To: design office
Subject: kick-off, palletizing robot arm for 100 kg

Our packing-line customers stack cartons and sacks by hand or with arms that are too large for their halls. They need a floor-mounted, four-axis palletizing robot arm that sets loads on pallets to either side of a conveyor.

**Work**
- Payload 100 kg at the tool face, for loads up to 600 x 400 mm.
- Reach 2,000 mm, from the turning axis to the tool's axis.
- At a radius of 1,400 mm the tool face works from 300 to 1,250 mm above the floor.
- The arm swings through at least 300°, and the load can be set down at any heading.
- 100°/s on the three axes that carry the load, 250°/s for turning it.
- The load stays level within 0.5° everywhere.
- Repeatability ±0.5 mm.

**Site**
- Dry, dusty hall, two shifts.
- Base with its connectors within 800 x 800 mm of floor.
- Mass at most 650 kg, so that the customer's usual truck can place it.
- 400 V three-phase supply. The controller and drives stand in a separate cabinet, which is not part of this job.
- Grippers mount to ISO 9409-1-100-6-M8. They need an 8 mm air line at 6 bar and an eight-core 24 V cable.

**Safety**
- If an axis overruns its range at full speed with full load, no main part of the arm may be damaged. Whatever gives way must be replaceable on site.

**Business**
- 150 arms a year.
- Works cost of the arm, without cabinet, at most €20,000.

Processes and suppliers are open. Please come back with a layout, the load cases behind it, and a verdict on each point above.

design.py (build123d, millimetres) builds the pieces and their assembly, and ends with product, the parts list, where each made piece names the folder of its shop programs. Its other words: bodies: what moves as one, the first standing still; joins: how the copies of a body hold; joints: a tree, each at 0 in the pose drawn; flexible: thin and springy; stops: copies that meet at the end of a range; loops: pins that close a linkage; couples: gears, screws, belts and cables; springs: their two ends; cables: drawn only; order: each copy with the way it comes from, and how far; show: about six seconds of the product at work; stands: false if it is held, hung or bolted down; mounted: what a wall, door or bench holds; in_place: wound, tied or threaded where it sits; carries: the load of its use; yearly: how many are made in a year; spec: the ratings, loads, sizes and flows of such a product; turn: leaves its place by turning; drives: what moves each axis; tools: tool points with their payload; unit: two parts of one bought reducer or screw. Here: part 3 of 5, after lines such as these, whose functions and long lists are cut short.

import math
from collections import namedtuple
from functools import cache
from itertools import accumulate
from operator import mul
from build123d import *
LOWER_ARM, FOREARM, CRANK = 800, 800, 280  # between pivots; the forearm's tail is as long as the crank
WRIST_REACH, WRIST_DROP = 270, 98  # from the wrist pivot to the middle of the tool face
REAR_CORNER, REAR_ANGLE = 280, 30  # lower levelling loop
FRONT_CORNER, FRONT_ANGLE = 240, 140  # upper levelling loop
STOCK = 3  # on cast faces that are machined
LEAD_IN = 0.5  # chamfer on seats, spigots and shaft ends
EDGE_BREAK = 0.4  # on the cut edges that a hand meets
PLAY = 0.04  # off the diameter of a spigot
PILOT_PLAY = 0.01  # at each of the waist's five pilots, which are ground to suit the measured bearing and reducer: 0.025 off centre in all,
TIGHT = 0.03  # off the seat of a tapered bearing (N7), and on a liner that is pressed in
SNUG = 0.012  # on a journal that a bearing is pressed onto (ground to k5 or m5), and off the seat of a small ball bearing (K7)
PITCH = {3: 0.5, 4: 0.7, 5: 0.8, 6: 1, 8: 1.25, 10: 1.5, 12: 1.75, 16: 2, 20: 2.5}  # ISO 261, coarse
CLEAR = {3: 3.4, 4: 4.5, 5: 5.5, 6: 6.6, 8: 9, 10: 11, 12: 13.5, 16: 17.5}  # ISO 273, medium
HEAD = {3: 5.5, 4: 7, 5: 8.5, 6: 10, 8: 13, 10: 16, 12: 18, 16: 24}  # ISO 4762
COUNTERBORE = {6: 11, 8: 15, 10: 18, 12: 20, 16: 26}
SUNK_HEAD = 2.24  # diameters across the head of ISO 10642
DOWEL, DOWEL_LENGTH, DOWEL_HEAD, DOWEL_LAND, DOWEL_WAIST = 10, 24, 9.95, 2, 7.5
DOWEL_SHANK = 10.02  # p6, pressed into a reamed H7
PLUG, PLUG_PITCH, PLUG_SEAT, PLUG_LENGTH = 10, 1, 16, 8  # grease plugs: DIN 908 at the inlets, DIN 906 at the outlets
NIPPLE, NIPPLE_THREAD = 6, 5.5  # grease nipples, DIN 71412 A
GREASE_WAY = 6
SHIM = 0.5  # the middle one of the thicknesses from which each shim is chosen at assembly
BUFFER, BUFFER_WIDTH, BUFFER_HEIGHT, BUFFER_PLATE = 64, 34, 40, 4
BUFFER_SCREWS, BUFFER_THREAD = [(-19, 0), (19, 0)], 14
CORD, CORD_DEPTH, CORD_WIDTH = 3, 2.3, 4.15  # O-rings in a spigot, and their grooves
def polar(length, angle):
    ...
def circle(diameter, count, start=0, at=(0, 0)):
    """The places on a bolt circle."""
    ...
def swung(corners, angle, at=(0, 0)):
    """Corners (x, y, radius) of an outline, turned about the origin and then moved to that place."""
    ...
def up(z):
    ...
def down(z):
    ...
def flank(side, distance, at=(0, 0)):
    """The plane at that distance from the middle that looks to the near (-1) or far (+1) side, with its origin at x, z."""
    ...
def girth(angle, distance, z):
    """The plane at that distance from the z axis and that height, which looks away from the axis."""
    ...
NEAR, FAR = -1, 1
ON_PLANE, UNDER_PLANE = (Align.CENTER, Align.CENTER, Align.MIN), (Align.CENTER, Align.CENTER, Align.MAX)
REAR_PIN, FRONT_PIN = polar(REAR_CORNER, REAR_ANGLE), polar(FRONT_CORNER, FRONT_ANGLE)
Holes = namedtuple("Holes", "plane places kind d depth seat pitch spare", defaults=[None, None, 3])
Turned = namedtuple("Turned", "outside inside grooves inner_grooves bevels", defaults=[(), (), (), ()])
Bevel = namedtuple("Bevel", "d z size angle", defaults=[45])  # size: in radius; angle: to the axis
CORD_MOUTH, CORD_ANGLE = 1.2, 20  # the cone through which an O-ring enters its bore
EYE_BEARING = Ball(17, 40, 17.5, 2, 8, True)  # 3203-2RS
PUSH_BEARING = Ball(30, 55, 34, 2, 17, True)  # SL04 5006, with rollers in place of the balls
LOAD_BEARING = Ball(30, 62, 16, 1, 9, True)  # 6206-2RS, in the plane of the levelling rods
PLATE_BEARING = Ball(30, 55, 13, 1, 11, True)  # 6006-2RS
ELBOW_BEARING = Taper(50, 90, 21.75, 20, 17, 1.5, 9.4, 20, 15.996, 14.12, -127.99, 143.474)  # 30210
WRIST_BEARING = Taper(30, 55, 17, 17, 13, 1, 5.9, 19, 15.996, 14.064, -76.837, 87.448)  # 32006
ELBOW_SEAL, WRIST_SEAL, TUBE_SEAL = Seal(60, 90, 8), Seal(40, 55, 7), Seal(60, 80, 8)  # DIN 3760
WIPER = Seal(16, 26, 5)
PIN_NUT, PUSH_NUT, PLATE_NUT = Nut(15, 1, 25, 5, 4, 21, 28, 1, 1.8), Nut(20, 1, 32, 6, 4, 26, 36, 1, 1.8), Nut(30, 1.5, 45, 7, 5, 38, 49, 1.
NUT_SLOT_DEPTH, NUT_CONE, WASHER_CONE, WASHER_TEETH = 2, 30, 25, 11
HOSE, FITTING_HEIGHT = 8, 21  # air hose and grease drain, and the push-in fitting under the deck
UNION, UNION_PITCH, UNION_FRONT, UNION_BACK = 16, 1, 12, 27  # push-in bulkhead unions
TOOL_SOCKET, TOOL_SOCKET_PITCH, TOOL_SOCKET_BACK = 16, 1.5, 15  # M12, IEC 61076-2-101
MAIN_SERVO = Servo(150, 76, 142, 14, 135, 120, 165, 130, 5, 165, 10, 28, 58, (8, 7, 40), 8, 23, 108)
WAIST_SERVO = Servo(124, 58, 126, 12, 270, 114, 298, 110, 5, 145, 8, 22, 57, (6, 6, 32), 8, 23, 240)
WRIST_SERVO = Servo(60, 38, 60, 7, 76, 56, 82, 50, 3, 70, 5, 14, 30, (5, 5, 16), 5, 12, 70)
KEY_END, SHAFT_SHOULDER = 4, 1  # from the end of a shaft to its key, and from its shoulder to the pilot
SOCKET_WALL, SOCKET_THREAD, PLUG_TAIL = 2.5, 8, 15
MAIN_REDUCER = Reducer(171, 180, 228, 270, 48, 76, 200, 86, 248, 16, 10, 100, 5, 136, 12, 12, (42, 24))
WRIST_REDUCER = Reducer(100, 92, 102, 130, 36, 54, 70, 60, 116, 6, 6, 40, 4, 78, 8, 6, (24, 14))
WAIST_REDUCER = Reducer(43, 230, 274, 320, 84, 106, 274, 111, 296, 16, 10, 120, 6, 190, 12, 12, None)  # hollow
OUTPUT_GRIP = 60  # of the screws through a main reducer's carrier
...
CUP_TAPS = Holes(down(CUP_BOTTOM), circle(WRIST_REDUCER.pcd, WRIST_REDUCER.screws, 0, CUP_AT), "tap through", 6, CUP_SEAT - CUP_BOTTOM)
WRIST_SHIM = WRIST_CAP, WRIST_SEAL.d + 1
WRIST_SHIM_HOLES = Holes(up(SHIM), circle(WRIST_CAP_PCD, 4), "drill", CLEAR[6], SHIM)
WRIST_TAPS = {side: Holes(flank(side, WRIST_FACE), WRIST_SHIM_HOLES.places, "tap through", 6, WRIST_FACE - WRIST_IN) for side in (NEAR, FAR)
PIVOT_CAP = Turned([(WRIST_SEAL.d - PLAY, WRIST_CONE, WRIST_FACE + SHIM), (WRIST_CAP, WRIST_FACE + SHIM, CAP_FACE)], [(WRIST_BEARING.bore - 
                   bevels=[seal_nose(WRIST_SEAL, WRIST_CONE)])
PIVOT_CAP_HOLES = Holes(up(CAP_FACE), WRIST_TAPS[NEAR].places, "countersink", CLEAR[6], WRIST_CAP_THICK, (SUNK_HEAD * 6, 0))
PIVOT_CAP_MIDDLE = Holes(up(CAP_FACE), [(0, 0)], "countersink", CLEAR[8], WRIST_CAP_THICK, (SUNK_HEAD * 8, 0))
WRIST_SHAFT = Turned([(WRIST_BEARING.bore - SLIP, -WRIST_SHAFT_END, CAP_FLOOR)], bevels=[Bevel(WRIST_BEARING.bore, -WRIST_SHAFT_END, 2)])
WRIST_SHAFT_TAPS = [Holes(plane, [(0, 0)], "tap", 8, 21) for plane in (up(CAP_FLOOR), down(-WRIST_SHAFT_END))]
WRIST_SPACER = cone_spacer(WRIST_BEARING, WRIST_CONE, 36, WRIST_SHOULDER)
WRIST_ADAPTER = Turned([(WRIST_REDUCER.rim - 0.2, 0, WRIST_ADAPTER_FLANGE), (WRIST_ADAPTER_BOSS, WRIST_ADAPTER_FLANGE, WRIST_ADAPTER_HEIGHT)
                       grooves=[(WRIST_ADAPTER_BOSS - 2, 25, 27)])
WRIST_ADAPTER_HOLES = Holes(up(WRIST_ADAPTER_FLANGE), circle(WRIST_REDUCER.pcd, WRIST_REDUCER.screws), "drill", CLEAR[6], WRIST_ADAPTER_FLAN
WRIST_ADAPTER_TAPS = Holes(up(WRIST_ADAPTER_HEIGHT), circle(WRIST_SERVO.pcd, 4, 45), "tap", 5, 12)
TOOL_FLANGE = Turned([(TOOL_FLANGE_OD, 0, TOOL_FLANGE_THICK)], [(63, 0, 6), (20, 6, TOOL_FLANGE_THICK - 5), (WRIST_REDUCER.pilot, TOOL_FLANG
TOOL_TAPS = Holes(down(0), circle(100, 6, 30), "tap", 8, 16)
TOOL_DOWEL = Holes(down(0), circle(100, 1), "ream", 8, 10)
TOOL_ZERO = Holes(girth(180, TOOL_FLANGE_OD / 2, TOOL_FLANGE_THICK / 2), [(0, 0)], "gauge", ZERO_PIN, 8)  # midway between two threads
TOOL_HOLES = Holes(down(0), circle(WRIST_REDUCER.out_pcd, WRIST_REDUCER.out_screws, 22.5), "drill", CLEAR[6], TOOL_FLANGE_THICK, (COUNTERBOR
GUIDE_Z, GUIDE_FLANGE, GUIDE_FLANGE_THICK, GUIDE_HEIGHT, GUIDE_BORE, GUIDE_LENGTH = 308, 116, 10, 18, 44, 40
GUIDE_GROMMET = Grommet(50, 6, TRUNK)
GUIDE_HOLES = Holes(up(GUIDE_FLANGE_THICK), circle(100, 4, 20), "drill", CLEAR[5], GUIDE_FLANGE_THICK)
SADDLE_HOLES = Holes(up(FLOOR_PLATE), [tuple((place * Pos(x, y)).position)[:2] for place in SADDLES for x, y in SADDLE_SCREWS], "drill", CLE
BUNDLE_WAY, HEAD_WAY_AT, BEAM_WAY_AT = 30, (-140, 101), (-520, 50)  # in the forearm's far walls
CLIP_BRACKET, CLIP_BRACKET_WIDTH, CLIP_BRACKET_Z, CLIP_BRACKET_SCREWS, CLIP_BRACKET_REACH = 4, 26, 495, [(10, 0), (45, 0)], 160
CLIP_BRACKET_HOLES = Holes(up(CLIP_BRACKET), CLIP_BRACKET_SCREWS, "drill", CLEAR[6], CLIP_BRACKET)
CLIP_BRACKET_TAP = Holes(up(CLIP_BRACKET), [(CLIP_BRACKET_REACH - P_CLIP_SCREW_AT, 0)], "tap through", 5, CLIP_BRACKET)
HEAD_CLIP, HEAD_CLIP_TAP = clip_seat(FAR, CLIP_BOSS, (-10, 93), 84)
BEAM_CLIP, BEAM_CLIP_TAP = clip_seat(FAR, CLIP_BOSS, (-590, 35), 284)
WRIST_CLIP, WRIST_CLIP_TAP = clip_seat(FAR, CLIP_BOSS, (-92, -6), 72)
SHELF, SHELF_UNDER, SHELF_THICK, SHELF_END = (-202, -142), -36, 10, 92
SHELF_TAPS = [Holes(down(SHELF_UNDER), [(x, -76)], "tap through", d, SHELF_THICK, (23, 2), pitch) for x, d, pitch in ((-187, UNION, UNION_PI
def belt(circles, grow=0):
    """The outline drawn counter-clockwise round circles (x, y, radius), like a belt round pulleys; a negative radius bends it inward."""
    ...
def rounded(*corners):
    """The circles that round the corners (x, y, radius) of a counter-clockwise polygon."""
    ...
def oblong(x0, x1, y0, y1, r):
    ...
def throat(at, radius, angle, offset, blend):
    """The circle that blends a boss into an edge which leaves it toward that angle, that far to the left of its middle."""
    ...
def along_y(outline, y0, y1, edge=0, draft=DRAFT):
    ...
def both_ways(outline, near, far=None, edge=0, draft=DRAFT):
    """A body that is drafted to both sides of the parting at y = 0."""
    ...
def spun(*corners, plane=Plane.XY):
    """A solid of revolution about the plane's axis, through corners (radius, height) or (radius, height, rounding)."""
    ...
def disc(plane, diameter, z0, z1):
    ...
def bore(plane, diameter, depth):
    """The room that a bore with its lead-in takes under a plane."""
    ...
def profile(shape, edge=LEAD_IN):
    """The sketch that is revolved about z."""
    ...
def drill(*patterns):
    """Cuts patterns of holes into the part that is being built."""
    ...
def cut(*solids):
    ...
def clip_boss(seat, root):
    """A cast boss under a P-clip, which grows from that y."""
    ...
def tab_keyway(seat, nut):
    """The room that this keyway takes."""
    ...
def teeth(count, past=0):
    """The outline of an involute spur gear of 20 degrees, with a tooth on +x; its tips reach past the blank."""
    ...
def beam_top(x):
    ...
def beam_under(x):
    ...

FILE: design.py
@cache
def forearm_core():
    """The hollow of beam and head, with its prints through three windows in the underside."""
    front, wall = -FOREARM + 65, BEAM_WALL
    room = rounded((front, beam_under(front) + wall, 8), (-120, beam_under(-120) + wall + 4, 20), (-40, 72, 30), (68, 66, 30), (72, -36, 8), (135, -28, 8), (166, 50, 8), (135, 66, 10), (20, 186, 30), (front, beam_top(front) - wall, 8))
    with BuildPart() as core:
        add(both_ways(room, BEAM_SIDE - wall, edge=5))
        add(both_ways(rounded((110, -27, 8), (238, -26, 8), (238, 30, 8), (110, 68, 8)), TAIL_NEAR - wall, BEAM_SIDE - wall - 0.5, edge=5))
        add(both_ways(oblong(76, 130, -100, 0, 10), 24))
        for x in BEAM_WINDOWS_AT:
            add(disc(Plane((x, 0, beam_under(x))), BEAM_WINDOW, -45, 30))
    return core.part


@cache
def forearm_body():
    nose, tail = -FOREARM, (CRANK, 0)
    beam = [(nose + 22, beam_under(nose + 22) + 6, 6), (-10, beam_under(-10) + 6, 6), (-10, beam_top(-10) - 6, 6), (nose + 8, beam_top(nose + 8) - 6, 6)]
    head = [(-330, 34, 6), (-96, 20, -38), (0, 0, LOBE / 2), (*tail, TAIL / 2), (296, 310, -274), (8, 142, 58), (-6, 195, 4.5), (-42, 176, 6), (-92, 146, -10), (-303, 100, 6)]
    with BuildPart() as body:
        add(both_ways(head, HEAD_SIDE, edge=3))
        for side, face in ((NEAR, TAIL_NEAR), (FAR, BEAM_SIDE)):  # the tail is narrower, to clear the push rod
            extrude(up(-100) * belt(rounded(*[(TAIL_FROM - 15, side * 60, 0), (TAIL_FROM + 15, side * face, 15), (400, side * face, 0), (400, side * 60, 0)][::side])), 300, dir=(0.4, 0, 1), mode=Mode.SUBTRACT)
        add(both_ways([(*tail, TAIL / 2 - 5)], PUSH_SEAT + STOCK, TAIL_PIN_END + STOCK))
        add(both_ways(beam, BEAM_SIDE, edge=4))
        add(both_ways([(nose, 0, NOSE / 2)], BEAM_SIDE, edge=2))
        for side in (NEAR, FAR):
            cut(along_y([(0, 0, ELBOW_SHOULDER / 2 - STOCK)], side * (HEAD_SIDE + 1), 0), along_y([(nose, 0, WRIST_SHOULDER / 2 - STOCK)], side * (BEAM_SIDE + 1), 0))
            cut(along_y([(*tail, PUSH_BEARING.bore / 2 - 2.5)], side * HEAD_SIDE, 0))
        cut(*[along_y([(*at, BUNDLE_WAY / 2)], face + 1, BEAM_SIDE - BEAM_WALL - 1) for at, face in ((HEAD_WAY_AT, HEAD_SIDE), (BEAM_WAY_AT, BEAM_SIDE))])
        add([clip_boss(HEAD_CLIP, HEAD_SIDE - 1), clip_boss(BEAM_CLIP, BEAM_SIDE - 1)])
        cut(*[along_y(HEAD_SEAM, side * (HEAD_SIDE + 1), 0) for side in (NEAR, FAR)])
    return body.part


@cache
def forearm_casting():
    with BuildPart() as casting:
        add(forearm_body())
        cut(forearm_core())
    return casting.part

def make_forearm():
    nose, tail = (-FOREARM, 0), (CRANK, 0)
    with BuildPart() as arm:
        add(forearm_casting())
        for side in (NEAR, FAR):
            cut(bore(flank(side, HEAD_SIDE), ELBOW_BEARING.od - TIGHT, HEAD_SIDE - ELBOW_CUP), bore(flank(side, BEAM_SIDE, nose), WRIST_BEARING.od - TIGHT, BEAM_SIDE - WRIST_CUP))
        cut(disc(flank(FAR, 0), ELBOW_SHOULDER, -HEAD_SIDE, HEAD_SIDE), disc(flank(FAR, 0, nose), WRIST_SHOULDER, -BEAM_SIDE, BEAM_SIDE))
        cut(disc(flank(NEAR, PUSH_SEAT, tail), TAIL, 0, 10), disc(flank(FAR, TAIL_PIN_END, tail), TAIL, 0, 10), bore(flank(NEAR, PUSH_SEAT, tail), PUSH_BEARING.bore, PUSH_SEAT + TAIL_PIN_END + 1))
        drill(*FOREARM_GREASE_WAYS, *FOREARM_NIPPLES, HEAD_CLIP_TAP, BEAM_CLIP_TAP)
    return arm.part


@cache
def plate_casting():
    hub, rear, front = ((0, 0), PLATE_HUB / 2 - 1), (REAR_PIN, PLATE_BOSS / 2 - 1), (FRONT_PIN, PLATE_BOSS / 2 - 1)
    corners = (hub, (FRONT_ANGLE, 18), (REAR_ANGLE, -18)), (rear, (REAR_ANGLE + 180, 18), (177, -1)), (front, (-3, 11), (FRONT_ANGLE + 180, -18))  # each boss, and its two edges
    web = [c for (at, r), before, after in corners for c in (throat(at, r, *before, BOSS_BLEND), (*at, r), throat(at, r, *after, BOSS_BLEND))]
    with BuildPart() as casting:
        add(along_y(web, -PLATE_BACK, -PLATE_WEB, 2))
        for pin_at, way in ((FRONT_PIN, FRONT_ANGLE + 90), (REAR_PIN, REAR_ANGLE - 90)):
            dx, dz = polar(11, way)
            add(along_y([(dx, dz, 8), (pin_at[0] + dx, pin_at[1] + dz, 8)], -PLATE_BACK, -PLATE_RIB, 3))
            add([along_y([(*pin_at, PLATE_BOSS / 2)], -PLATE_BACK, -PLATE_FACE - STOCK), along_y([(*pin_at, PIN_PAD / 2)], -PLATE_BACK, STOCK - ROD_PAD)])
        add([along_y([(0, 0, PLATE_HUB / 2)], -PLATE_BACK, -PLATE_HUB_OUT, 3), along_y([(0, 0, PLATE_HUB / 2)], -PLATE_BACK, -PLATE_HUB_IN, 3)])
        cut(*[along_y([(0, 0, PLATE_SHOULDER / 2 - STOCK)], -y, -PLATE_BACK) for y in (PLATE_BACK + 25, PLATE_BACK - 25)])
    return casting.part


def make_triangular_plate():
    with BuildPart() as plate:
        add(plate_casting())
        cut(bore(flank(NEAR, PLATE_HUB_OUT), PLATE_BEARING.od - SNUG, PLATE_HUB_OUT - PLATE_SEATS[1]), bore(flank(FAR, -PLATE_HUB_IN), LOAD_BEARING.od - SNUG, PLATE_SEATS[0] - PLATE_HUB_IN))
        cut(disc(flank(NEAR, 0), PLATE_SHOULDER, PLATE_HUB_IN, PLATE_HUB_OUT))
        for at in (FRONT_PIN, REAR_PIN):
            cut(disc(flank(NEAR, PLATE_FACE, at), PLATE_BOSS + 4, 0, 10), disc(flank(FAR, -ROD_PAD, at), PLATE_BOSS, 0, 10), bore(flank(NEAR, PLATE_FACE, at), EYE_BEARING.bore, PLATE_FACE - ROD_PAD + 1))
    return plate.part


def eye_room(eye, z):
    """What is machined out of a rod's eye at that place along the rod: the seat with its lip, and the circlip's groove. Inboard is +y."""
    face, floor = flank(FAR, eye.width / 2, (0, z)), eye.lip - eye.width
    with BuildPart() as room:
        add([bore(face, eye.bearing.od - SNUG, -floor), disc(face, eye.lip_bore, -eye.width - 10, 0), disc(face, eye.od + 4, 0, 12)])
        add(disc(face, eye.clip.groove, floor + eye.bearing.width, floor + eye.bearing.width + eye.clip.slot))
    return room.part


def eye_boss(eye, z):
    with BuildPart() as boss:
        add([along_y([(0, z, eye.od / 2)], 0, -eye.width / 2, 2), along_y([(0, z, eye.od / 2)], 0, eye.width / 2 + STOCK)])
    return boss.part


@cache
def rear_rod_casting():
    """Bowed to the rear, so that it clears the elbow when the arm leans back."""
    x, z = polar(ROD_EYE.od / 2 - 13, math.degrees(math.atan2(BOW_LENGTH, ROD_BOW)))
    with BuildPart() as casting:
        with BuildLine(Plane.XZ) as path:
            FilletPolyline((x, z), (ROD_BOW, BOW_LENGTH), (ROD_BOW, LOWER_ARM - BOW_LENGTH), (x, LOWER_ARM - z), radius=BOW_RADIUS)
        with BuildSketch(Plane(origin=(x, 0, z), x_dir=(0, 1, 0), z_dir=(x, 0, z))):
            Ellipse(REAR_ROD_THICK / 2, REAR_ROD / 2)
        sweep(path=path.wire())
        add([eye_boss(ROD_EYE, z) for z in (0, LOWER_ARM)])
    return casting.part


def make_rear_rod():
    with BuildPart() as rod:
        add(rear_rod_casting())
        cut(*[eye_room(ROD_EYE, z) for z in (0, LOWER_ARM)])
    return rod.part


@cache
def front_rod_casting():
    half, inner = FRONT_ROD / 2, FRONT_ROD / 2 - FRONT_ROD_FLANGE
    eye = ROD_EYE.od / 2 - 1
    bar = [c for at, way in (((0, 0), 90), ((0, FOREARM), -90)) for c in (throat(at, eye, way, half, BOSS_BLEND), (*at, eye), throat(at, eye, way, -half, BOSS_BLEND))]
    with BuildPart() as casting:
        add(both_ways(bar, ROD_EYE.width / 2 - 2, edge=2))
        cut(*[along_y([(0, 42, inner), (0, FOREARM - 42, inner)], side * ROD_EYE.width / 2, side * FRONT_ROD_WEB / 2, 3, 5) for side in (NEAR, FAR)])
        add([eye_boss(ROD_EYE, z) for z in (0, FOREARM)])
    return casting.part


def make_front_rod():
    with BuildPart() as rod:
        add(front_rod_casting())
        cut(*[eye_room(ROD_EYE, z) for z in (0, FOREARM)])
    return rod.part


@cache
def push_rod_casting():
    neck, full = PUSH_NECK / 2, PUSH_ROD / 2
    with BuildPart() as casting:
        add(spun((0, 0), (neck, 0), (neck, 42, 10), (full, 62, 10), (full, LOWER_ARM - 62, 10), (neck, LOWER_ARM - 42, 10), (neck, LOWER_ARM), (0, LOWER_ARM)))
        add([eye_boss(PUSH_EYE, z) for z in (0, LOWER_ARM)])
    return casting.part


def make_push_rod():
    with BuildPart() as rod:
        add(push_rod_casting())
        cut(*[eye_room(PUSH_EYE, z) for z in (0, LOWER_ARM)])
    return rod.part


@cache
def wrist_core():
    """The inside of the cup and the room between the side plates."""
    rough, throat, rear = WRIST_REDUCER.rim / 2 - STOCK, WRIST_REDUCER.body / 2 - STOCK, -WRIST_REACH + CUP / 2
    with BuildPart() as core:
        add(spun((0, CUP_BOTTOM - 30), (throat, CUP_BOTTOM - 30), (throat, CUP_SEAT + STOCK), (rough, CUP_SEAT + STOCK), (rough, CUP_RIM - 8), (CUP_IN / 2, CUP_RIM - 3), (CUP_IN / 2, 215), (0, 215), plane=Plane((*CUP_AT, 0))))
        add(both_ways(rounded((rear + 2, -105, 10), (85, -105, 10), (85, 214, 10), (-WRIST_REACH, 214, 10), (-WRIST_REACH, 4, 3), (rear + 2, 4, 3)), WRIST_IN))
        cut(both_ways(WRIST_TIE, WRIST_IN + 1))
    return core.part


@cache
def wrist_body():
    front, low, (px, pz) = -WRIST_REACH - CUP / 2 - 5, CUP_BOTTOM - STOCK, FRONT_PIN
    near_wall = rounded((front, low, 3), (-180, low, 3), (-180, 142, 3), (-222, 142, 10), (-328, CUP_RIM, 14), (front, CUP_RIM, 3))
    far_wall = rounded((front, low, 3), (-180, low, 3), (-180, 4, 3), (-215, 4, 10), (-250, CUP_RIM, 14), (front, CUP_RIM, 3))
    near_plate = [(-222, CUP_BOTTOM + 4, 4), (0, 0, WRIST_BOSS / 2 - 2), (-40, 152, -108), (px, pz, 24), (-218, 136, 4)]
    window = rounded((-196, -20, 22), (-72, -14, 10), (-72, 20, 10), (-116, 38, 40), (-166, 94, 10), (-196, 104, 8))
    far_plate = [(-222, CUP_BOTTOM + 4, 4), (-196, CUP_BOTTOM + 4, 4), (-116, -93, -66), (-63, -32, 13), (0, 0, WRIST_BOSS / 2 - 2), (-130, 326, -300), (-222, -2, 4)]
    with BuildPart() as body:
        add([along_y(near_wall, 0, -CUP / 2 - 1), along_y(far_wall, 0, CUP / 2 + 1)])
        add(disc(Plane((*CUP_AT, 0)), CUP, -100, 200), mode=Mode.INTERSECT)
        add([along_y(near_plate, 1 - WRIST_IN, -WRIST_OUT, 2), along_y(far_plate, WRIST_IN - 1, WRIST_OUT, 2)])
        cut(along_y(window, -WRIST_OUT - 1, -WRIST_IN + 2))
        add([along_y([(0, 0, WRIST_BOSS / 2)], side * (WRIST_IN - 1), side * (WRIST_FACE + STOCK)) for side in (NEAR, FAR)])
        add(along_y([(px, pz, ROD_EYE.od / 2)], 1 - WRIST_IN, -WRIST_BOSS_OUT - STOCK))
        add(both_ways(WRIST_TIE, WRIST_IN + 1))
        add(along_y(oblong(GAUGE_PAD_AT - GAUGE_PAD / 2, GAUGE_PAD_AT + GAUGE_PAD / 2, CUP_BOTTOM + 2, -28, 4), -CUP / 2 + 6, -GAUGE_PAD_FACE, 2))
        add(along_y(oblong(*SHELF, SHELF_UNDER, SHELF_UNDER + SHELF_THICK, 3), WRIST_OUT - 2, SHELF_END, 2))
        add(clip_boss(WRIST_CLIP, WRIST_OUT - 1))
    return body.part


@cache
def wrist_casting():
    with BuildPart() as casting:
        add(wrist_body())
        cut(wrist_core())
        add(along_y([(*FRONT_PIN, ROD_EYE.od / 2 - 8)], -WRIST_IN - 1, STOCK - WRIST_BOSS_IN))
    return casting.part


def make_wrist_bracket():
    cup = Plane((*CUP_AT, CUP_BOTTOM))
    with BuildPart() as wrist:
        add(wrist_casting())
        split(bisect_by=up(CUP_BOTTOM))
        cut(disc(cup, CUP_ROOM, CUP_SEAT - CUP_BOTTOM, CUP_RIM - CUP_BOTTOM), bore(down(CUP_BOTTOM).shift_origin(cup.origin), WRIST_REDUCER.body, CUP_SEAT - CUP_BOTTOM + 1))
        for side in (NEAR, FAR):
            cut(disc(flank(side, WRIST_FACE), WRIST_BOSS + 4, 0, 10), bore(flank(side, WRIST_FACE), WRIST_SEAL.d, WRIST_FACE - WRIST_IN + 1))
        outer = flank(NEAR, WRIST_BOSS_OUT, FRONT_PIN)
        cut(disc(outer, ROD_EYE.od + 4, 0, 10), disc(flank(FAR, -WRIST_BOSS_IN, FRONT_PIN), ROD_EYE.od - 10, 0, 10), bore(outer, EYE_BEARING.bore, WRIST_BOSS_OUT - WRIST_BOSS_IN + 1))
        drill(CUP_TAPS, WRIST_CLIP_TAP, *WRIST_TAPS.values(), *SHELF_TAPS, GAUGE_HOLES, TIE_HOLE)
    return wrist.part


# ================================================================ turned pieces
def make_cable_tube():
    with BuildPart() as tube:
        revolve(profile(CABLE_TUBE, 1), Axis.Z)
        drill(TUBE_HOLES)
    return tube.part


def make_waist_adapter():
    with BuildPart() as adapter:
        revolve(profile(WAIST_ADAPTER), Axis.Z)
        drill(ADAPTER_HOLES)
    return adapter.part


GEAR_BLANK = Turned([(MODULE * (GEAR_TEETH + 2), 0, GEAR_WIDTH)], [(GEAR_BORE, 0, GEAR_WIDTH)])
WASHER_OD, WASHER_THICK = 32, 4  # sunk into the pinion, which it draws against the shaft's shoulder
PINION_BLANK = Turned([(MODULE * (PINION_TEETH + 2), 0, PINION_WIDTH), (PINION_HUB, PINION_WIDTH, PINION_LENGTH)], [(WASHER_OD + 1, 0, WASHER_THICK), (WAIST_SERVO.shaft, WASHER_THICK, PINION_LENGTH)])
PINION_WASHER = Turned([(WASHER_OD, 0, WASHER_THICK), (WAIST_SERVO.shaft - 0.2, WASHER_THICK, PINION_DROP - 1)], [(CLEAR[8], 0, PINION_DROP - 1)])
WASHER_HOLE = Holes(down(0), [(0, 0)], "countersink", CLEAR[8], PINION_DROP, (SUNK_HEAD * 8, 0))


def keyway(servo):
    """Width of a hub's keyway, and how far it reaches from the axis (DIN 6885)."""
    width, height, _ = servo.key
    return width, servo.shaft / 2 + height - key_sink(servo) + 0.3


def key_sink(servo):
    return {5: 3, 6: 3.5, 8: 4}[servo.key[0]]


def make_centre_gear():
    with BuildPart() as gear:
        revolve(profile(GEAR_BLANK), Axis.Z)
        extrude(teeth(GEAR_TEETH, 0.1), GEAR_WIDTH, dir=(0, 0, 1), mode=Mode.INTERSECT)
        drill(GEAR_HOLES, GEAR_WINDOWS)
    return gear.part


def make_waist_pinion():
    width, reach = keyway(WAIST_SERVO)
    with BuildPart() as pinion:
        revolve(profile(PINION_BLANK), Axis.Z)
        extrude(teeth(PINION_TEETH, 0.1), PINION_LENGTH, dir=(0, 0, 1), mode=Mode.INTERSECT)
        Box(reach, width, PINION_LENGTH, align=(Align.MIN, Align.CENTER, Align.MIN), mode=Mode.SUBTRACT)
    return pinion.part


def make_reducer_cover():
    with BuildPart() as cover:
        revolve(profile(REDUCER_COVER), Axis.Z)
        drill(COVER_HOLES, COVER_TAPS, COVER_PORT)
    return cover.part


def make_crank_hub():
    with BuildPart() as hub:
        revolve(profile(DRIVE_HUB), Axis.Z)
        drill(HUB_HOLES, HUB_TAPS, HUB_DOWEL, HUB_OUTLET, HUB_CRANK_DOWELS)
    return hub.part


def make_bearing_liner():
    with BuildPart() as liner:
        revolve(profile(BEARING_LINER), Axis.Z)
        drill(LINER_HOLES)
    return liner.part


def make_elbow_shaft():
    with BuildPart() as shaft:
        revolve(profile(ELBOW_SHAFT), Axis.Z)
        cut(tab_keyway(up(PLATE_NUT_AT), PLATE_NUT))
        drill(FLANGE_HOLES, SHAFT_TIE_TAPS)
    return shaft.part


def make_balancer_stub():
    with BuildPart() as stub:
        revolve(profile(BALANCER_STUB), Axis.Z)
        cut(tab_keyway(up(STUB_NUT_AT), PIN_NUT))
        drill(FLANGE_HOLES, STUB_TIE_HOLES)
    return stub.part


def make_pinion_washer():
    with BuildPart() as washer:
        revolve(profile(PINION_WASHER), Axis.Z)
        drill(WASHER_HOLE)
    return washer.part


def make_elbow_spacer():
    with BuildPart() as spacer:
        revolve(profile(ELBOW_SPACER), Axis.Z)
    return spacer.part


def make_plate_spacer():
    with BuildPart() as spacer:
        revolve(profile(PLATE_SPACER), Axis.Z)
    return spacer.part


def make_wrist_spacer():
    with BuildPart() as spacer:
        revolve(profile(WRIST_SPACER), Axis.Z)
    return spacer.part


def make_push_spacer():
    with BuildPart() as spacer:
        revolve(profile(PUSH_SPACER), Axis.Z)
    return spacer.part


def make_rod_spacer():
    with BuildPart() as spacer:
        revolve(profile(ROD_SPACER), Axis.Z)
    return spacer.part


def make_pin_spacer():
    with BuildPart() as spacer:
        revolve(profile(PIN_SPACER), Axis.Z)
    return spacer.part


def make_nut_spacer():
    with BuildPart() as spacer:
        revolve(profile(NUT_SPACER), Axis.Z)
    return spacer.part


def rod_pin(shape):
    with BuildPart() as piece:
        revolve(profile(shape), Axis.Z)
        cut(tab_keyway(lock_seat(shape, PIN_NUT), PIN_NUT))
        with GridLocations(0, PIN_FLATS + PIN_HEAD, 1, 2):
            Box(PIN_HEAD, PIN_HEAD, shape.outside[-1][2], align=ON_PLANE, mode=Mode.SUBTRACT)
    return piece.part


def push_pin(shape):
    with BuildPart() as piece:
        revolve(profile(shape), Axis.Z)
        cut(tab_keyway(lock_seat(shape, PUSH_NUT), PUSH_NUT))
        drill(SPANNER_HOLES)
    return piece.part


def make_short_pin():
    return rod_pin(PLATE_PIN)


def make_bracket_pin():
    return rod_pin(BRACKET_PIVOT)


def make_wrist_pin():
    return rod_pin(WRIST_PIN)


def make_crank_pin():
    return push_pin(CRANK_PIN)


def make_tail_pin():
    return push_pin(TAIL_PIN)


def make_waist_stop_pin():
    """Its knurled end holds it in its drilled hole."""
    with BuildPart() as piece:
        revolve(profile(WAIST_STOP_PIN, 1), Axis.Z)
    return piece.part


def make_crank_stop_pin():
    with BuildPart() as piece:
        revolve(profile(CRANK_STOP_PIN, 1), Axis.Z)
    return piece.part


def make_wrist_shaft():
    with BuildPart() as shaft:
        revolve(profile(WRIST_SHAFT), Axis.Z)
        drill(*WRIST_SHAFT_TAPS)
    return shaft.part


def make_wrist_cap():
    with BuildPart() as cap:
        revolve(profile(PIVOT_CAP), Axis.Z)
        drill(PIVOT_CAP_HOLES, PIVOT_CAP_MIDDLE)
    return cap.part


def make_wrist_adapter():
    with BuildPart() as adapter:
        revolve(profile(WRIST_ADAPTER), Axis.Z)
        drill(WRIST_ADAPTER_HOLES, WRIST_ADAPTER_TAPS)
    return adapter.part


def make_tool_flange():
    with BuildPart() as flange:
        revolve(profile(TOOL_FLANGE, 1), Axis.Z)
        drill(TOOL_TAPS, TOOL_DOWEL, TOOL_HOLES, TOOL_ZERO)
    return flange.part


def make_balancer_tube():
    with BuildPart() as tube:
        with BuildSketch():
            Circle(BALANCER / 2)
            Circle(BALANCER_BORE / 2, mode=Mode.SUBTRACT)
        extrude(amount=TUBE_FROM - TUBE_TO)
        chamfer(tube.edges().filter_by(GeomType.CIRCLE).group_by(SortBy.RADIUS)[-1], EDGE_BREAK)
        drill(*TUBE_CROSS_HOLES)
    return tube.part


def make_top_cap():
    with BuildPart() as cap:
        revolve(profile(TOP_CAP, 1), Axis.Z)
        drill(CAP_VENT, *CAP_TAPS)
    return cap.part


def make_bottom_cap():
    with BuildPart() as cap:
        revolve(profile(BOTTOM_CAP, 1), Axis.Z)
    return cap.part


def make_piston():
    with BuildPart() as piston:
        revolve(profile(PISTON, 1), Axis.Z)
        drill(PISTON_TAP, PISTON_VENTS)
    return piston.part


def make_piston_rod():
    with BuildPart() as rod:
        revolve(profile(ROD_SHAPE, 1), Axis.Z)
    return rod.part


def make_balancer_spring(length):
    with BuildPart() as spring:
        Cylinder(SPRING_OD / 2, length, align=ON_PLANE)
        Cylinder(SPRING_OD / 2 - SPRING_WIRE, length, align=ON_PLANE, mode=Mode.SUBTRACT)
    return spring.part


# ================================================================ milled and cut pieces
BALANCER_EYE_OUTLINE = [(0, 0, BALANCER_EYE.od / 2), (EYE_NECK_WIDTH / 2 + 12, 40, -12), (EYE_NECK_WIDTH / 2 - 2, EYE_NECK - 2, 2), (2 - EYE_NECK_WIDTH / 2, EYE_NECK - 2, 2), (-EYE_NECK_WIDTH / 2 - 12, 40, -12)]
PANEL_OUTLINE = oblong(-PANEL_WIDTH / 2, PANEL_WIDTH / 2, -PANEL_HEIGHT / 2, PANEL_HEIGHT / 2, PANEL_CORNER)

INLET_OUTLINES = [oblong(inlet.at - INLET_CUTOUT[0] / 2, inlet.at + INLET_CUTOUT[0] / 2, -INLET_CUTOUT[1] / 2, INLET_CUTOUT[1] / 2, 3) for inlet in INLETS]
CLIP_BRACKET_OUTLINE = oblong(CLIP_BRACKET_SCREWS[0][0] - 10, CLIP_BRACKET_REACH + 10, -CLIP_BRACKET_WIDTH / 2, CLIP_BRACKET_WIDTH / 2, 6)
FLOOR_SIDE, FLOOR_NOOK = BASE / 2 - FOOT - FLOOR_GAP, BASE / 2 - BASE_CORNER + 8
FLOOR_OUTLINE = rounded(*[corner for k in range(4) for corner in swung([(BASE / 2, FLOOR_SIDE, 5), (FLOOR_NOOK, FLOOR_SIDE, 10), (FLOOR_SIDE, FLOOR_NOOK, 10), (FLOOR_SIDE, BASE / 2, 5)], 90 * k)])


def make_balancer_eye():
    with BuildPart() as eye:
        extrude(Plane.XZ * belt(BALANCER_EYE_OUTLINE), BALANCER_EYE.width / 2, both=True)
        cut(eye_room(BALANCER_EYE, 0))
        drill(EYE_TAP)
    return eye.part


def make_connector_panel():
    with BuildPart() as panel:
        extrude(belt(PANEL_OUTLINE), PANEL, dir=(0, 0, 1))
        extrude([belt(outline) for outline in INLET_OUTLINES], PANEL, dir=(0, 0, 1), mode=Mode.SUBTRACT)
        drill(PANEL_HOLES, PANEL_LEAD_HOLE, PANEL_BOARD_HOLES, PANEL_INLET_TAPS, PANEL_COVER_TAPS, PANEL_UNION_TAPS, PANEL_EARTH_TAP)
    return panel.part


def make_floor_plate():
    with BuildPart() as plate:
        extrude(belt(FLOOR_OUTLINE), FLOOR_PLATE, dir=(0, 0, 1))
        drill(FLOOR_HOLES, SADDLE_HOLES)
    return plate.part


def make_clip_bracket():
    with BuildPart() as bracket:
        extrude(belt(CLIP_BRACKET_OUTLINE), CLIP_BRACKET, dir=(0, 0, 1))
        drill(CLIP_BRACKET_HOLES, CLIP_BRACKET_TAP)
    return bracket.part


def shim(outside, inside, *patterns):
    with BuildPart() as part:
        with BuildSketch():
            Circle(outside / 2)
            Circle(inside / 2, mode=Mode.SUBTRACT)
        extrude(amount=SHIM)
        drill(*patterns)
    return part.part


def make_waist_shim():
    return shim(*WAIST_SHIM, *WAIST_SHIM_HOLES)


def make_elbow_shim():
    return shim(*ELBOW_SHIM, ELBOW_SHIM_HOLES)


def make_wrist_shim():
    return shim(*WRIST_SHIM, WRIST_SHIM_HOLES)


def make_battery_board():
    with BuildPart() as board:
        with BuildSketch():
            Rectangle(*BOARD_SIZE)
            with Locations(*BOARD_SCREWS):
                Circle(BOARD_HOLE / 2, mode=Mode.SUBTRACT)
            with Locations(CELL_AT), Locations(*CELL_PEGS):
                Circle(PEG_HOLE / 2, mode=Mode.SUBTRACT)
        extrude(amount=BOARD)
    return board.part


# ================================================================ printed pieces
def make_cable_guide():
    way, sleeve = GUIDE_BORE / 2, TUBE_BORE / 2 - 1
    neck, seat = GUIDE_GROMMET.way / 2, GUIDE_HEIGHT - GUIDE_GROMMET.wall
    with BuildPart() as guide:
        add(spun((way, -GUIDE_LENGTH, 2), (sleeve, -GUIDE_LENGTH, 0.8), (sleeve, 0, 1), (GUIDE_FLANGE / 2, 0), (GUIDE_FLANGE / 2, GUIDE_FLANGE_THICK, 2),
                 (neck + 8, GUIDE_FLANGE_THICK, 3), (neck + 8, GUIDE_HEIGHT, 2), (neck, GUIDE_HEIGHT, 0.5), (neck, seat), (neck + 3, seat), (neck + 3, seat - 4, 1), (way, seat - 4, 2)))
        drill(GUIDE_HOLES)
    return guide.part


def make_battery_cover():
    with BuildPart() as cover:
        with BuildSketch():
            RectangleRounded(*BATTERY_BOX, 5)
        extrude(amount=BATTERY_BOX_HEIGHT)
        fillet(cover.edges().group_by(Axis.Z)[-1], BATTERY_WALL)
        extrude(belt([(x, y, 6) for x, y in BATTERY_COVER_HOLES.places]), BATTERY_WALL, dir=(0, 0, 1))
        with BuildSketch():
            RectangleRounded(*[size - 2 * BATTERY_WALL for size in BATTERY_BOX], 2)
        extrude(amount=BATTERY_BOX_HEIGHT - BATTERY_WALL, mode=Mode.SUBTRACT)
        drill(BATTERY_COVER_HOLES)
    return cover.part


# ================================================================ bought parts
def ring(inner, outer, z0, z1, edge=0):
    with BuildPart() as part:
        revolve(profile(Turned([(outer, z0, z1)], [(inner, z0, z1)] if inner else ()), edge), Axis.Z)
    return part.part


def sockets(holes):
    """The tapped holes of a bought unit, as the product lists them."""
    ends = lambda x, y: [list(holes.plane.from_local_coords((x, y, z))) for z in (0, -holes.depth)]
    return [{"male": False, "d": holes.d, "pitch": PITCH[holes.d], "from": a, "to": b} for a, b in (ends(*p) for p in holes.places)]


@cache
def make_screw(d, length):
    """ISO 4762; the head bears on z = 0."""
    with BuildPart() as screw:
        Cylinder(HEAD[d] / 2, d, align=ON_PLANE)
        chamfer(screw.edges().group_by(Axis.Z)[-1], d / 10)
        Cylinder(d / 2, length, align=UNDER_PLANE)
        chamfer(screw.edges().group_by(Axis.Z)[0], min(0.12 * d, 0.6))
        with BuildSketch(up(d)):
            RegularPolygon({3: 2.5, 4: 3, 5: 4, 6: 5, 8: 6, 10: 8, 12: 10, 16: 14}[d] / 2, 6, major_radius=False)
        extrude(amount=-0.55 * d, mode=Mode.SUBTRACT)
    return screw.part


@cache
def make_sunk_screw(d, length):
    """ISO 10642; the top of the head lies on z = 0."""
    r, head = d / 2, SUNK_HEAD * d / 2
    with BuildPart() as screw:
        add(spun((0, -length), (0.8 * r, -length), (r, 0.2 * r - length), (r, r - head), (head, 0), (0, 0)))
        with BuildSketch():
            RegularPolygon({6: 4, 8: 5}[d] / 2, 6, major_radius=False)
        extrude(amount=-0.44 * d, mode=Mode.SUBTRACT)
    return screw.part


def make_plate_cap():
    """A pressed hub cap; the bead that it is prised off by lies on z = 0."""
    skirt, dome, top, sheet = PLATE_CAP_SKIRT / 2, PLATE_CAP / 2, PLATE_CAP_HEIGHT, 1
    return spun((skirt - sheet, -5), (skirt, -5, 0.5), (skirt, 0), (skirt + 1.5, 0), (skirt + 1.5, 2, 0.8), (dome, 2), (dome, top, 2), (0, top), (0, top - sheet), (dome - sheet, top - sheet, 1), (dome - sheet, 1), (skirt - sheet, 1))


def make_dowel():
    """The round shank is pressed in; the head's lands look along y."""
    half, land, tip, waist = DOWEL_LENGTH / 2, DOWEL_LAND / 2, math.sqrt(DOWEL_HEAD**2 - DOWEL_LAND**2) / 2, DOWEL_WAIST / 2
    with BuildPart() as dowel:
        revolve(profile(Turned([(DOWEL_SHANK, 0, half), (DOWEL_HEAD, half, DOWEL_LENGTH)]), 1), Axis.Z)
        with BuildSketch(up(half)):
            with PolarLocations(0, 2):
                Polygon((waist, 0), (land, -tip), (DOWEL, -DOWEL), (DOWEL, DOWEL), (land, tip), align=None)
        extrude(amount=half, mode=Mode.SUBTRACT)
    return dowel.part


def make_hexagon(across, bore_d, height):
    """Thin nuts and standoffs."""
    with BuildPart() as part:
        with BuildSketch():
            RegularPolygon(across / 2, 6, major_radius=False)
            Circle(bore_d / 2, mode=Mode.SUBTRACT)
        extrude(amount=height)
    return part.part


def make_lock_nut(nut):
    cone = (nut.od - nut.face) / 2 * math.tan(math.radians(NUT_CONE))
    with BuildPart() as part:
        add(spun((nut.d / 2, 0), (nut.face / 2, 0), (nut.od / 2, cone), (nut.od / 2, nut.thick), (nut.d / 2, nut.thick)))
        with PolarLocations(nut.od / 2, 4):
            Box(2 * NUT_SLOT_DEPTH, nut.slot, nut.thick, align=ON_PLANE, mode=Mode.SUBTRACT)
    return part.part


def make_tab_washer(nut):
    """It bears on z = 0. At +x its inner tab lies in the keyway, and one tooth is bent into the nut's slot."""
    face, tooth, floor, thick = nut.face / 2, nut.slot - 0.2, nut.od / 2 - NUT_SLOT_DEPTH + 0.1, nut.washer
    lift = lambda r: (r - face) * math.tan(math.radians(WASHER_CONE))
    with BuildPart() as part:
        add(spun((0, 0), (face, 0), (nut.teeth / 2, lift(nut.teeth / 2)), (nut.teeth / 2, lift(nut.teeth / 2) + thick), (face, thick), (0, thick)))
        with BuildSketch():
            Circle(face + 0.2)
            with PolarLocations(nut.teeth / 2, WASHER_TEETH):
                Rectangle(nut.teeth - nut.face + 2, tooth)
            Circle(nut.d / 2 + 0.05, mode=Mode.SUBTRACT)
            with Locations((nut.d / 2 - nut.keyway + 0.3, 0)):
                Rectangle(nut.keyway + 1, tooth, align=(Align.MIN, Align.CENTER))
            with Locations((floor + thick, 0)):
                Rectangle(nut.teeth, nut.slot, align=(Align.MIN, Align.CENTER), mode=Mode.SUBTRACT)
        extrude(amount=nut.thick, mode=Mode.INTERSECT)
        with Locations((floor, 0, lift(floor) + thick / 2)):
            Box(thick, tooth, nut.teeth / 2 - floor, align=(Align.MIN, Align.CENTER, Align.MIN))
    return part.part


def make_circlip(clip):
    outer = clip.groove / 2
    with BuildPart() as part:
        with BuildSketch():
            Circle(outer)
            with Locations((0, -0.2 * clip.back)):
                Circle(outer - 0.8 * clip.back, mode=Mode.SUBTRACT)
            with Locations((0, clip.lug / 2 - outer)):
                Rectangle(clip.gap + 10, clip.lug)
            Circle(outer, mode=Mode.INTERSECT)
            Rectangle(clip.gap, 2 * outer, align=(Align.CENTER, Align.MAX), mode=Mode.SUBTRACT)
            with Locations(*[(side * (clip.gap / 2 + 2.5), 3.9 - outer) for side in (-1, 1)]):
                Circle(1.25, mode=Mode.SUBTRACT)
        extrude(amount=clip.thick)
    return part.part


def ball_track(b):
    """Radius of the balls' circle, ball radius, and the heights of the rows."""
    return (b.bore + b.od) / 4, 0.15 * (b.od - b.bore), [b.width / 2 + k * b.width / 5 for k in ((0,) if b.rows == 1 else (-1, 1))]


def make_ball_outer(b):
    track, ball, rows = ball_track(b)
    with BuildPart() as part:
        add(ring(2 * track + 1.2 * ball, b.od, 0, b.width, LEAD_IN))
        with Locations(*[(0, 0, z) for z in rows]):
            Torus(track, ball + 0.02, mode=Mode.SUBTRACT)
        if b.sealed:
            add([ring(2 * track - 1.2 * ball + 0.2, 2 * track + 1.3 * ball, z, z + 0.8) for z in (0.6, b.width - 1.4)])
    return part.part


def make_ball_inner(b):
    track, ball, rows = ball_track(b)
    with BuildPart() as part:
        add(ring(b.bore, 2 * track - 1.2 * ball, 0, b.width, 1))
        for row, z in enumerate(rows):
            with Locations(*[(x, y, z) for x, y in circle(2 * track, b.balls, (row + 0.3) * 180 / b.balls)]):
                Sphere(ball)
    return part.part


def roller_rows(b):
    """Radius of the rollers' circle, roller radius, and where each row begins and ends."""
    track, roller, rows = ball_track(b)
    return track, roller, [(z - 0.15 * b.width, z + 0.15 * b.width) for z in rows]


def make_roller_outer(b):
    track, roller, rows = roller_rows(b)
    with BuildPart() as part:
        add(ring(2 * track + 1.2 * roller, b.od, 0, b.width, LEAD_IN))
        cut(*[ring(0, 2 * (track + roller + 0.02), z0 - 0.05, z1 + 0.05) for z0, z1 in rows])
        add([ring(2 * track - 1.2 * roller + 0.2, 2 * track + 1.3 * roller, z, z + 0.8) for z in (0.6, b.width - 1.4)])
    return part.part


def make_roller_inner(b):
    track, roller, rows = roller_rows(b)
    with BuildPart() as part:
        add(ring(b.bore, 2 * track - 1.2 * roller, 0, b.width, LEAD_IN))
        for z0, z1 in rows:
            with Locations(*[(x, y, z0) for x, y in circle(2 * track, b.balls, 180 / b.balls)]):
                Cylinder(roller, z1 - z0, align=ON_PLANE)
    return part.part


def make_taper_outer(t):
    slope = math.tan(math.radians(t.angle))
    return spun((0.04 - t.apex * slope, 0), (t.od / 2, 0, t.corner), (t.od / 2, t.cup), (0.04 + (t.cup - t.apex) * slope, t.cup))


def make_taper_inner(t):
    half = math.radians(t.angle - t.lean)
    slope, long = math.tan(math.radians(t.lean) - half), 0.68 * t.cone
    front, low, high = t.width - t.cone, t.width - 0.87 * t.cone, t.width - 0.19 * t.cone
    small, big = (low - t.apex) * slope + 0.05, (high - t.apex) * slope + 0.05
    with BuildPart() as part:
        add(spun((t.bore / 2, front), (small + 0.12 * t.roller, front), (small + 0.12 * t.roller, low), (small, low), (big, high), (big + 0.35 * t.roller, high), (big + 0.35 * t.roller, t.width), (t.bore / 2, t.width, t.corner)))
        with Locations(*[Rot(0, 0, 360 * (k + 0.5) / t.count) * Pos(0, 0, t.apex) * Rot(0, t.lean, 0) * Pos(0, 0, t.middle) for k in range(t.count)]):
            Cone((t.middle - long / 2) * math.tan(half), (t.middle + long / 2) * math.tan(half), long)
    return part.part


def make_seal(seal):
    """The air side lies on z = 0."""
    r, h, w = seal.d / 2, (seal.od - seal.d) / 2, seal.width
    case = [(0.93, 0), (1, 0.1), (1, 0.9), (0.93, 1), (0.76, 1), (0.72, 0.95), (0.72, 0.28)]
    lip = [(0.3, 0.28), (0.25, 0.42), (0.3, 0.56), (0.3, 0.76), (0.36, 0.8), (0.36, 0.88), (0.3, 0.95), (0.23, 0.95), (0, 0.72), (0.205, 0.28), (0.22, 0)]
    return spun(*[(r + a * h, b * w) for a, b in case], *[(r + a * w, b * w) for a, b in lip])


def make_o_ring(inside, cord):
    with BuildPart() as part:
        Torus((inside + cord) / 2, cord / 2)
    return part.part


def make_grease_plug():
    with BuildPart() as plug:
        add(spun((0, -8), (PLUG / 2 - 0.7, -8), (PLUG / 2, -7.3), (PLUG / 2, -1.5), (PLUG / 2 - 0.8, -1.5), (PLUG / 2 - 0.8, 0), (7, 0), (7, 2.5), (6.5, 3), (0, 3)))
        with BuildSketch(up(3)):
            RegularPolygon(2.5, 6, major_radius=False)
        extrude(amount=-5, mode=Mode.SUBTRACT)
    return plug.part


def make_drain_plug():
    with BuildPart() as plug:
        add(ring(0, PLUG, -PLUG_LENGTH, 0, LEAD_IN))
        with BuildSketch():
            RegularPolygon(2.5, 6, major_radius=False)
        extrude(amount=-4, mode=Mode.SUBTRACT)
    return plug.part


def make_grease_nipple():
    with BuildPart() as nipple:
        add([ring(2.5, NIPPLE, -NIPPLE_THREAD, 0), make_hexagon(7, 2.5, 3)])
        add(spun((0, 3), (3, 3), (2.45, 4.4), (2.45, 5.8), (3.25, 6.8), (3.25, 7.9), (1.6, 10.5), (0, 10.5)))
    return nipple.part


def make_buffer():
    """Its plate lies on z = 0; the screws' heads reach it through the pad."""
    with BuildPart() as pad:
        with BuildSketch():
            RectangleRounded(BUFFER, BUFFER_WIDTH, 3)
        extrude(amount=BUFFER_HEIGHT)
        fillet(pad.edges().group_by(Axis.Z)[-1], 2)
        drill(Holes(up(BUFFER_HEIGHT), BUFFER_SCREWS, "drill", CLEAR[6], BUFFER_HEIGHT, (COUNTERBORE[6], BUFFER_HEIGHT - BUFFER_PLATE)))
    return pad.part


def make_wiper():
    """The lip lies on z = 0."""
    rod, case = ROD_GROUND / 2, WIPER.od / 2
    return spun((rod, 0), (rod + 1, 0), (rod + 2.5, 2), (case - 1, 2), (case - 1, 0), (case, 0), (case, WIPER.width, 0.5), (rod + 1, WIPER.width), (rod + 1, 2.5))


def make_guide_ring():
    """Split, so that it opens over the piston."""
    floor, low, high = GUIDE_GROOVE
    with BuildPart() as band:
        add(ring(floor, BALANCER_BORE - 0.1, low + 0.1, high - 0.1))
        Box(BALANCER, 3, PISTON_THICK, align=(Align.MIN, Align.CENTER, Align.MIN), mode=Mode.SUBTRACT)
    return band.part


def make_bush():
    """The flange bears on z = 0. Pressed in, its bore is 16 H7."""
    hole = PISTON_ROD / 2
    return spun((hole, BUSH_FLANGE_THICK - BUSH_LENGTH), (BUSH_OD / 2, BUSH_FLANGE_THICK - BUSH_LENGTH), (BUSH_OD / 2, 0), (BUSH_FLANGE / 2, 0), (BUSH_FLANGE / 2, BUSH_FLANGE_THICK), (hole, BUSH_FLANGE_THICK))


RACE_TRACK, RACE_ROLLER = 205, 9  # radius of the rollers' circle, half their diagonal
RACE_HOLES = Holes(up(RACE_WIDTH), RACE_TAPS.places, "drill", CLEAR[10], RACE_WIDTH, (17, RACE_WIDTH - RACE_GRIP))


def make_race_inner():
    middle, land = RACE_WIDTH / 2, RACE_TRACK - 1
    with BuildPart() as part:
        add(spun((RACE_BORE / 2, 0, 1.5), (land, 0), (land, middle - RACE_ROLLER + 1), (RACE_TRACK, middle - RACE_ROLLER), (RACE_TRACK + RACE_ROLLER, middle), (RACE_TRACK, middle + RACE_ROLLER), (land, middle + RACE_ROLLER - 1), (land, RACE_WIDTH), (RACE_BORE / 2, RACE_WIDTH, 1.5)))
        drill(RACE_HOLES)
    return part.part


def make_race_outer():
    middle, land, vee = RACE_WIDTH / 2, RACE_TRACK + 1, RACE_ROLLER + 0.04
    with BuildPart() as part:
        add(spun((land, 0), (RACE_OD / 2, 0, 1.5), (RACE_OD / 2, RACE_WIDTH, 1.5), (land, RACE_WIDTH), (land, middle + vee - 1), (RACE_TRACK + vee, middle), (land, middle - vee + 1)))
        cut(ring(RACE_OD - 3, RACE_OD + 2, middle - 3, middle + 3))  # the grease groove, and two holes from it to the rollers
        drill(*[Holes(girth(angle, RACE_OD / 2, middle), [(0, 0)], "drill", 3, RACE_OD / 2 - land) for angle in (90, 270)])
    return part.part


def servo_rotor_steps(s):
    """Inside the case: front journal, magnets, rear journal, brake disc, encoder disc (diameter, from, to)."""
    n, journal = s.length, s.shaft + 6
    return [(journal, -s.pilot_length - SHAFT_SHOULDER, 0.12 * n), (0.5 * s.core, 0.12 * n, 0.62 * n), (journal, 0.62 * n, 0.7 * n), (0.62 * s.core, 0.7 * n, 0.75 * n), (s.shaft / 2, 0.75 * n, 0.88 * n), (0.4 * s.cap, 0.88 * n, 0.91 * n)]


def servo_sockets(s):
    """Where the power and encoder plugs seat, side by side and angled toward the flange."""
    half = s.socket / 2 + SOCKET_WALL
    return [Plane((s.frame / 2 + half + 1, side * (half + 1), s.socket_at - half - 2), (1, 0, 0), (0, 0, -1)) for side in (-1, 1)]


def servo_tap(s):
    return Holes(down(-s.shaft_length), [(0, 0)], "tap", s.tap, 3 * s.tap)


def make_servo_case(s):
    """The mounting face lies on z = 0, the shaft points to -z and the connectors stand on +x."""
    steps = servo_rotor_steps(s)
    with BuildPart() as case:
        with BuildSketch():
            RectangleRounded(s.frame, s.frame, 0.09 * s.frame)
            with Locations(*circle(s.pcd, 4, 45)):
                Circle(CLEAR[s.screw] / 2, mode=Mode.SUBTRACT)
        extrude(amount=s.flange)
        with BuildSketch(up(s.flange)) as ribs:
            Rectangle(s.frame, s.flat)
            Rectangle(s.flat, s.frame)
            Circle(s.core / 2)
            fillet([v for v in ribs.vertices() if max(abs(v.X), abs(v.Y)) > s.frame / 2 - 0.01 and min(abs(v.X), abs(v.Y)) > s.flat / 2 - 0.01], 0.02 * s.frame)
        extrude(amount=s.body - s.flange)
        chamfer(case.faces().sort_by(Axis.Z)[-1].edges(), 0.015 * s.frame)
        add([spun((0, s.body - 1), (s.cap / 2, s.body - 1), (s.cap / 2, s.length, 0.035 * s.frame), (0, s.length)), ring(0, s.pilot - PLAY, -s.pilot_length, 1, LEAD_IN)])
        half = s.socket / 2 + SOCKET_WALL
        for seat in servo_sockets(s):
            add([spun((0, -2 - 2 * half), (half, -2 - 2 * half, 4), (half, 0), (0, 0), plane=seat), disc(seat, s.socket, 0, SOCKET_THREAD)])
            with Locations((s.frame / 2, seat.origin.Y, s.socket_at - 1)):
                Box(half, 1.6 * half, 1.4 * half)
        cut(*[ring(0, d + (0.04 if d == steps[0][0] else 2), z0 - (d > steps[0][0]), z1 + (d > steps[0][0])) for d, z0, z1 in steps])
    return case.part


def make_servo_rotor(s):
    width, _, length = s.key
    with BuildPart() as rotor:
        revolve(profile(Turned([(s.shaft, -s.shaft_length, -s.pilot_length - SHAFT_SHOULDER), *servo_rotor_steps(s)])), Axis.Z)
        with BuildSketch(Plane.YZ.offset(s.shaft / 2 - key_sink(s))):
            with Locations((0, KEY_END + length / 2 - s.shaft_length)):
                SlotOverall(length, width, rotation=90)
        extrude(amount=10, mode=Mode.SUBTRACT)
        drill(servo_tap(s))
    return rotor.part


def make_key(s):
    """In the frame of its motor."""
    width, height, length = s.key
    with BuildPart() as key:
        with BuildSketch(Plane.YZ.offset(s.shaft / 2 - key_sink(s))):
            with Locations((0, KEY_END + length / 2 - s.shaft_length)):
                SlotOverall(length, width, rotation=90)
        extrude(amount=height)
    return key.part


def make_motor_plug(d):
    with BuildPart() as plug:
        revolve(profile(Turned([(d + 4, 0, 12), (d + 2, 12, d + PLUG_TAIL - 8), (0.4 * d + 7, d + PLUG_TAIL - 8, d + PLUG_TAIL)], [(d, 0, SOCKET_THREAD + 0.5)])), Axis.Z)
    return plug.part


def reducer_groove(r):
    """The middle of the O-ring's groove in a reducer's spigot."""
    return (r.rim_to + r.spigot_to) / 2 + 0.5


def pilot_play(r):
    return PILOT_PLAY if r is WAIST_REDUCER else PLAY


def make_reducer_case(r):
    """Pin ring and outer races. The output face is z = 0."""
    inside, groove, slack = r.carrier if r is not WRIST_REDUCER else r.spigot - 12, reducer_groove(r), WAIST_FLOAT * (r is WAIST_REDUCER)
    steps = [(r.body - PLAY, 2, r.rim_from), (r.rim - PLAY, r.rim_from, r.rim_to), (r.spigot - pilot_play(r), r.rim_to, r.spigot_to)]
    room = [(r.carrier + 0.06, 2, r.rim_to - 8), (inside - 10, r.rim_to - 8, r.spigot_to)] if r is WRIST_REDUCER else [(r.carrier + 0.06, 2, r.spigot_to)]
    seal = [(r.spigot - 2 * CORD_DEPTH, groove - CORD_WIDTH / 2, groove + CORD_WIDTH / 2)] if r is MAIN_REDUCER else ()
    with BuildPart() as case:
        revolve(profile(Turned(steps, room, seal, [(r.carrier + 8.06, z - slack, z + 6 + slack) for z in reducer_races(r)])), Axis.Z)
        drill(Holes(up(r.rim_to), circle(r.pcd, r.screws), "drill", CLEAR[r.screw], r.rim_to - r.rim_from - 1))
    return case.part


def reducer_races(r):
    """Where the main bearings lie. The waist's unit has none, but only a loose collar that keeps it together."""
    return (10,) if r is WAIST_REDUCER else (10, r.rim_to - 22)


def output_holes(r):
    if r is MAIN_REDUCER:
        return Holes(up(r.rim_to), OUTPUT_PLACES, "drill", CLEAR[r.out_screw], r.rim_to, (COUNTERBORE[r.out_screw], r.rim_to - OUTPUT_GRIP))
    return Holes(down(0), circle(r.out_pcd, r.out_screws, 22.5 if r is WRIST_REDUCER else 0), "tap", r.out_screw, 2 * r.out_screw + 2)


CARRIER_TUBE_TAPS = Holes(down(-WAIST_REDUCER.pilot_length), TUBE_HOLES.places, "tap", 6, 14)
SLEEVE, SLEEVE_COLLAR, SLEEVE_FLANGE, SLEEVE_FLANGE_Z, SLEEVE_TOP = 84, 110, 122, 100, GEAR_Z - WAIST_OUTPUT  # the waist reducer's hollow input
SLEEVE_TAPS = Holes(up(SLEEVE_TOP), GEAR_HOLES.places, "tap", 8, 13)


def make_reducer_carrier(r):
    """Output flange, with the way that the grease takes through the gears to its face."""
    top = r.rim_to - 9 * (r is WRIST_REDUCER)
    if r is WAIST_REDUCER:
        room = [(TUBE_WAY, -r.pilot_length, 20), (SLEEVE + 0.06, 20, 60), (SLEEVE_COLLAR + 0.06, 60, 76), (SLEEVE + 0.06, 76, SLEEVE_FLANGE_Z - 1), (SLEEVE_FLANGE + 4, SLEEVE_FLANGE_Z - 1, top)]
    else:
        sleeve, gear = r.pinion
        room = [(sleeve + 2, -r.pilot_length, top)] if r is WRIST_REDUCER else [(gear + 2, -r.pilot_length, 50), (sleeve + 4, 50, top)]
    with BuildPart() as carrier:
        revolve(profile(Turned([(r.pilot - pilot_play(r), -r.pilot_length, 0), (r.carrier, 0, top)], room, bevels=[Bevel(TUBE_WAY, -r.pilot_length, CORD_MOUTH, CORD_ANGLE)])), Axis.Z)
        add([ring(r.carrier - 1, r.carrier + 8, z + 0.03, z + 5.97) for z in reducer_races(r)])
        if r is not WAIST_REDUCER:
            add(ring(0, room[0][0] + 2, -r.pilot_length, 1))
        if r is WRIST_REDUCER:
            add(ring(r.pinion[1] + 2, r.pinion[0] + 3, 0, 40))
        drill(output_holes(r))
        if r is not WRIST_REDUCER:
            drill(Holes(down(0), [(x, -y) for x, y in circle(r.out_pcd, 1, 15)], "ream", DOWEL, DOWEL_LENGTH / 2 + 1))
            drill(Holes(up(top), [WAIST_OUTLET] if r is WAIST_REDUCER else EAR_OUTLET.places, "drill", GREASE_WAY, top))
        if r is WAIST_REDUCER:
            drill(CARRIER_TUBE_TAPS)
    return carrier.part


def make_reducer_sleeve():
    with BuildPart() as sleeve:
        revolve(profile(Turned([(SLEEVE, 21, 60.03), (SLEEVE_COLLAR, 60.03, 75.97), (SLEEVE, 75.97, SLEEVE_FLANGE_Z), (SLEEVE_FLANGE, SLEEVE_FLANGE_Z, SLEEVE_TOP), (GEAR_BORE - PLAY, SLEEVE_TOP, SLEEVE_TOP + 10)], [(TUBE_WAY + 2, 21, SLEEVE_TOP + 10)])), Axis.Z)
        drill(SLEEVE_TAPS)
    return sleeve.part


INPUT_GRIP = {MAIN_SERVO: 52, WRIST_SERVO: 24}  # from the end of the motor's shaft to the tip of the input gear


def make_reducer_input(r, s):
    """The input gear that comes with a reducer, in the frame of its motor."""
    sleeve, gear = r.pinion
    end, (width, reach) = -s.shaft_length, keyway(s)
    tip, mouth = end - INPUT_GRIP[s], -s.pilot_length - 2
    with BuildPart() as part:
        revolve(profile(Turned([(gear, tip, end - 6), (sleeve, end - 6, mouth)], [(CLEAR[s.tap], tip, end), (s.shaft, end, mouth)])), Axis.Z)
        with Locations((0, 0, end)):
            Box(reach, width, s.shaft_length, align=(Align.MIN, Align.CENTER, Align.MIN), mode=Mode.SUBTRACT)
    return part.part


def make_drain_fitting():
    """Its hexagon bears on z = 0."""
    with BuildPart() as fitting:
        revolve(profile(Turned([(PLUG, -6, 0), (13.8, 0, FITTING_HEIGHT - 2.5), (HOSE + 4, FITTING_HEIGHT - 2.5, FITTING_HEIGHT)], [(6, -6, 5), (HOSE, 5, FITTING_HEIGHT)])), Axis.Z)
        add(make_hexagon(14, 10, 5))
    return fitting.part


def make_bulkhead_union():
    """Its hexagon bears on z = 0."""
    outside = [(HOSE + 4, -UNION_BACK, 3 - UNION_BACK), (UNION, 3 - UNION_BACK, UNION_FRONT - 3), (HOSE + 4, UNION_FRONT - 3, UNION_FRONT)]
    with BuildPart() as union:
        revolve(profile(Turned(outside, [(HOSE, -UNION_BACK, 18 - UNION_BACK), (6, 18 - UNION_BACK, UNION_FRONT - 18), (HOSE, UNION_FRONT - 18, UNION_FRONT)])), Axis.Z)
        add(make_hexagon(19, 10, 5))
    return union.part


def make_blanking_plug():
    with BuildPart() as plug:
        revolve(profile(Turned([(HOSE, -18, 4), (HOSE + 2, 4, 20)])), Axis.Z)
    return plug.part


def make_tool_socket():
    """Its flange bears on z = 0."""
    with BuildPart() as socket:
        revolve(profile(Turned([(TOOL_SOCKET, -TOOL_SOCKET_BACK, 0), (20, 0, 4)])), Axis.Z)
        cut(ring(8.4, 12, -5, 5))
        drill(Holes(up(4), [(0, 0), *circle(5.5, 7)], "drill", 0.8, 8))
    return socket.part


def make_earth_lug():
    """The palm lies on z = 0; the wire leaves along +x."""
    with BuildPart() as lug:
        extrude(belt([(0, 0, 4.25), (9, 0, 2)]), LUG_PALM, dir=(0, 0, 1))
        add(disc(Plane((8, 0, 2.4), (0, 1, 0), (1, 0, 0)), 4.8, 0, 8))
        cut(disc(Plane.XY, 5.3, -1, 3))
    return lug.part
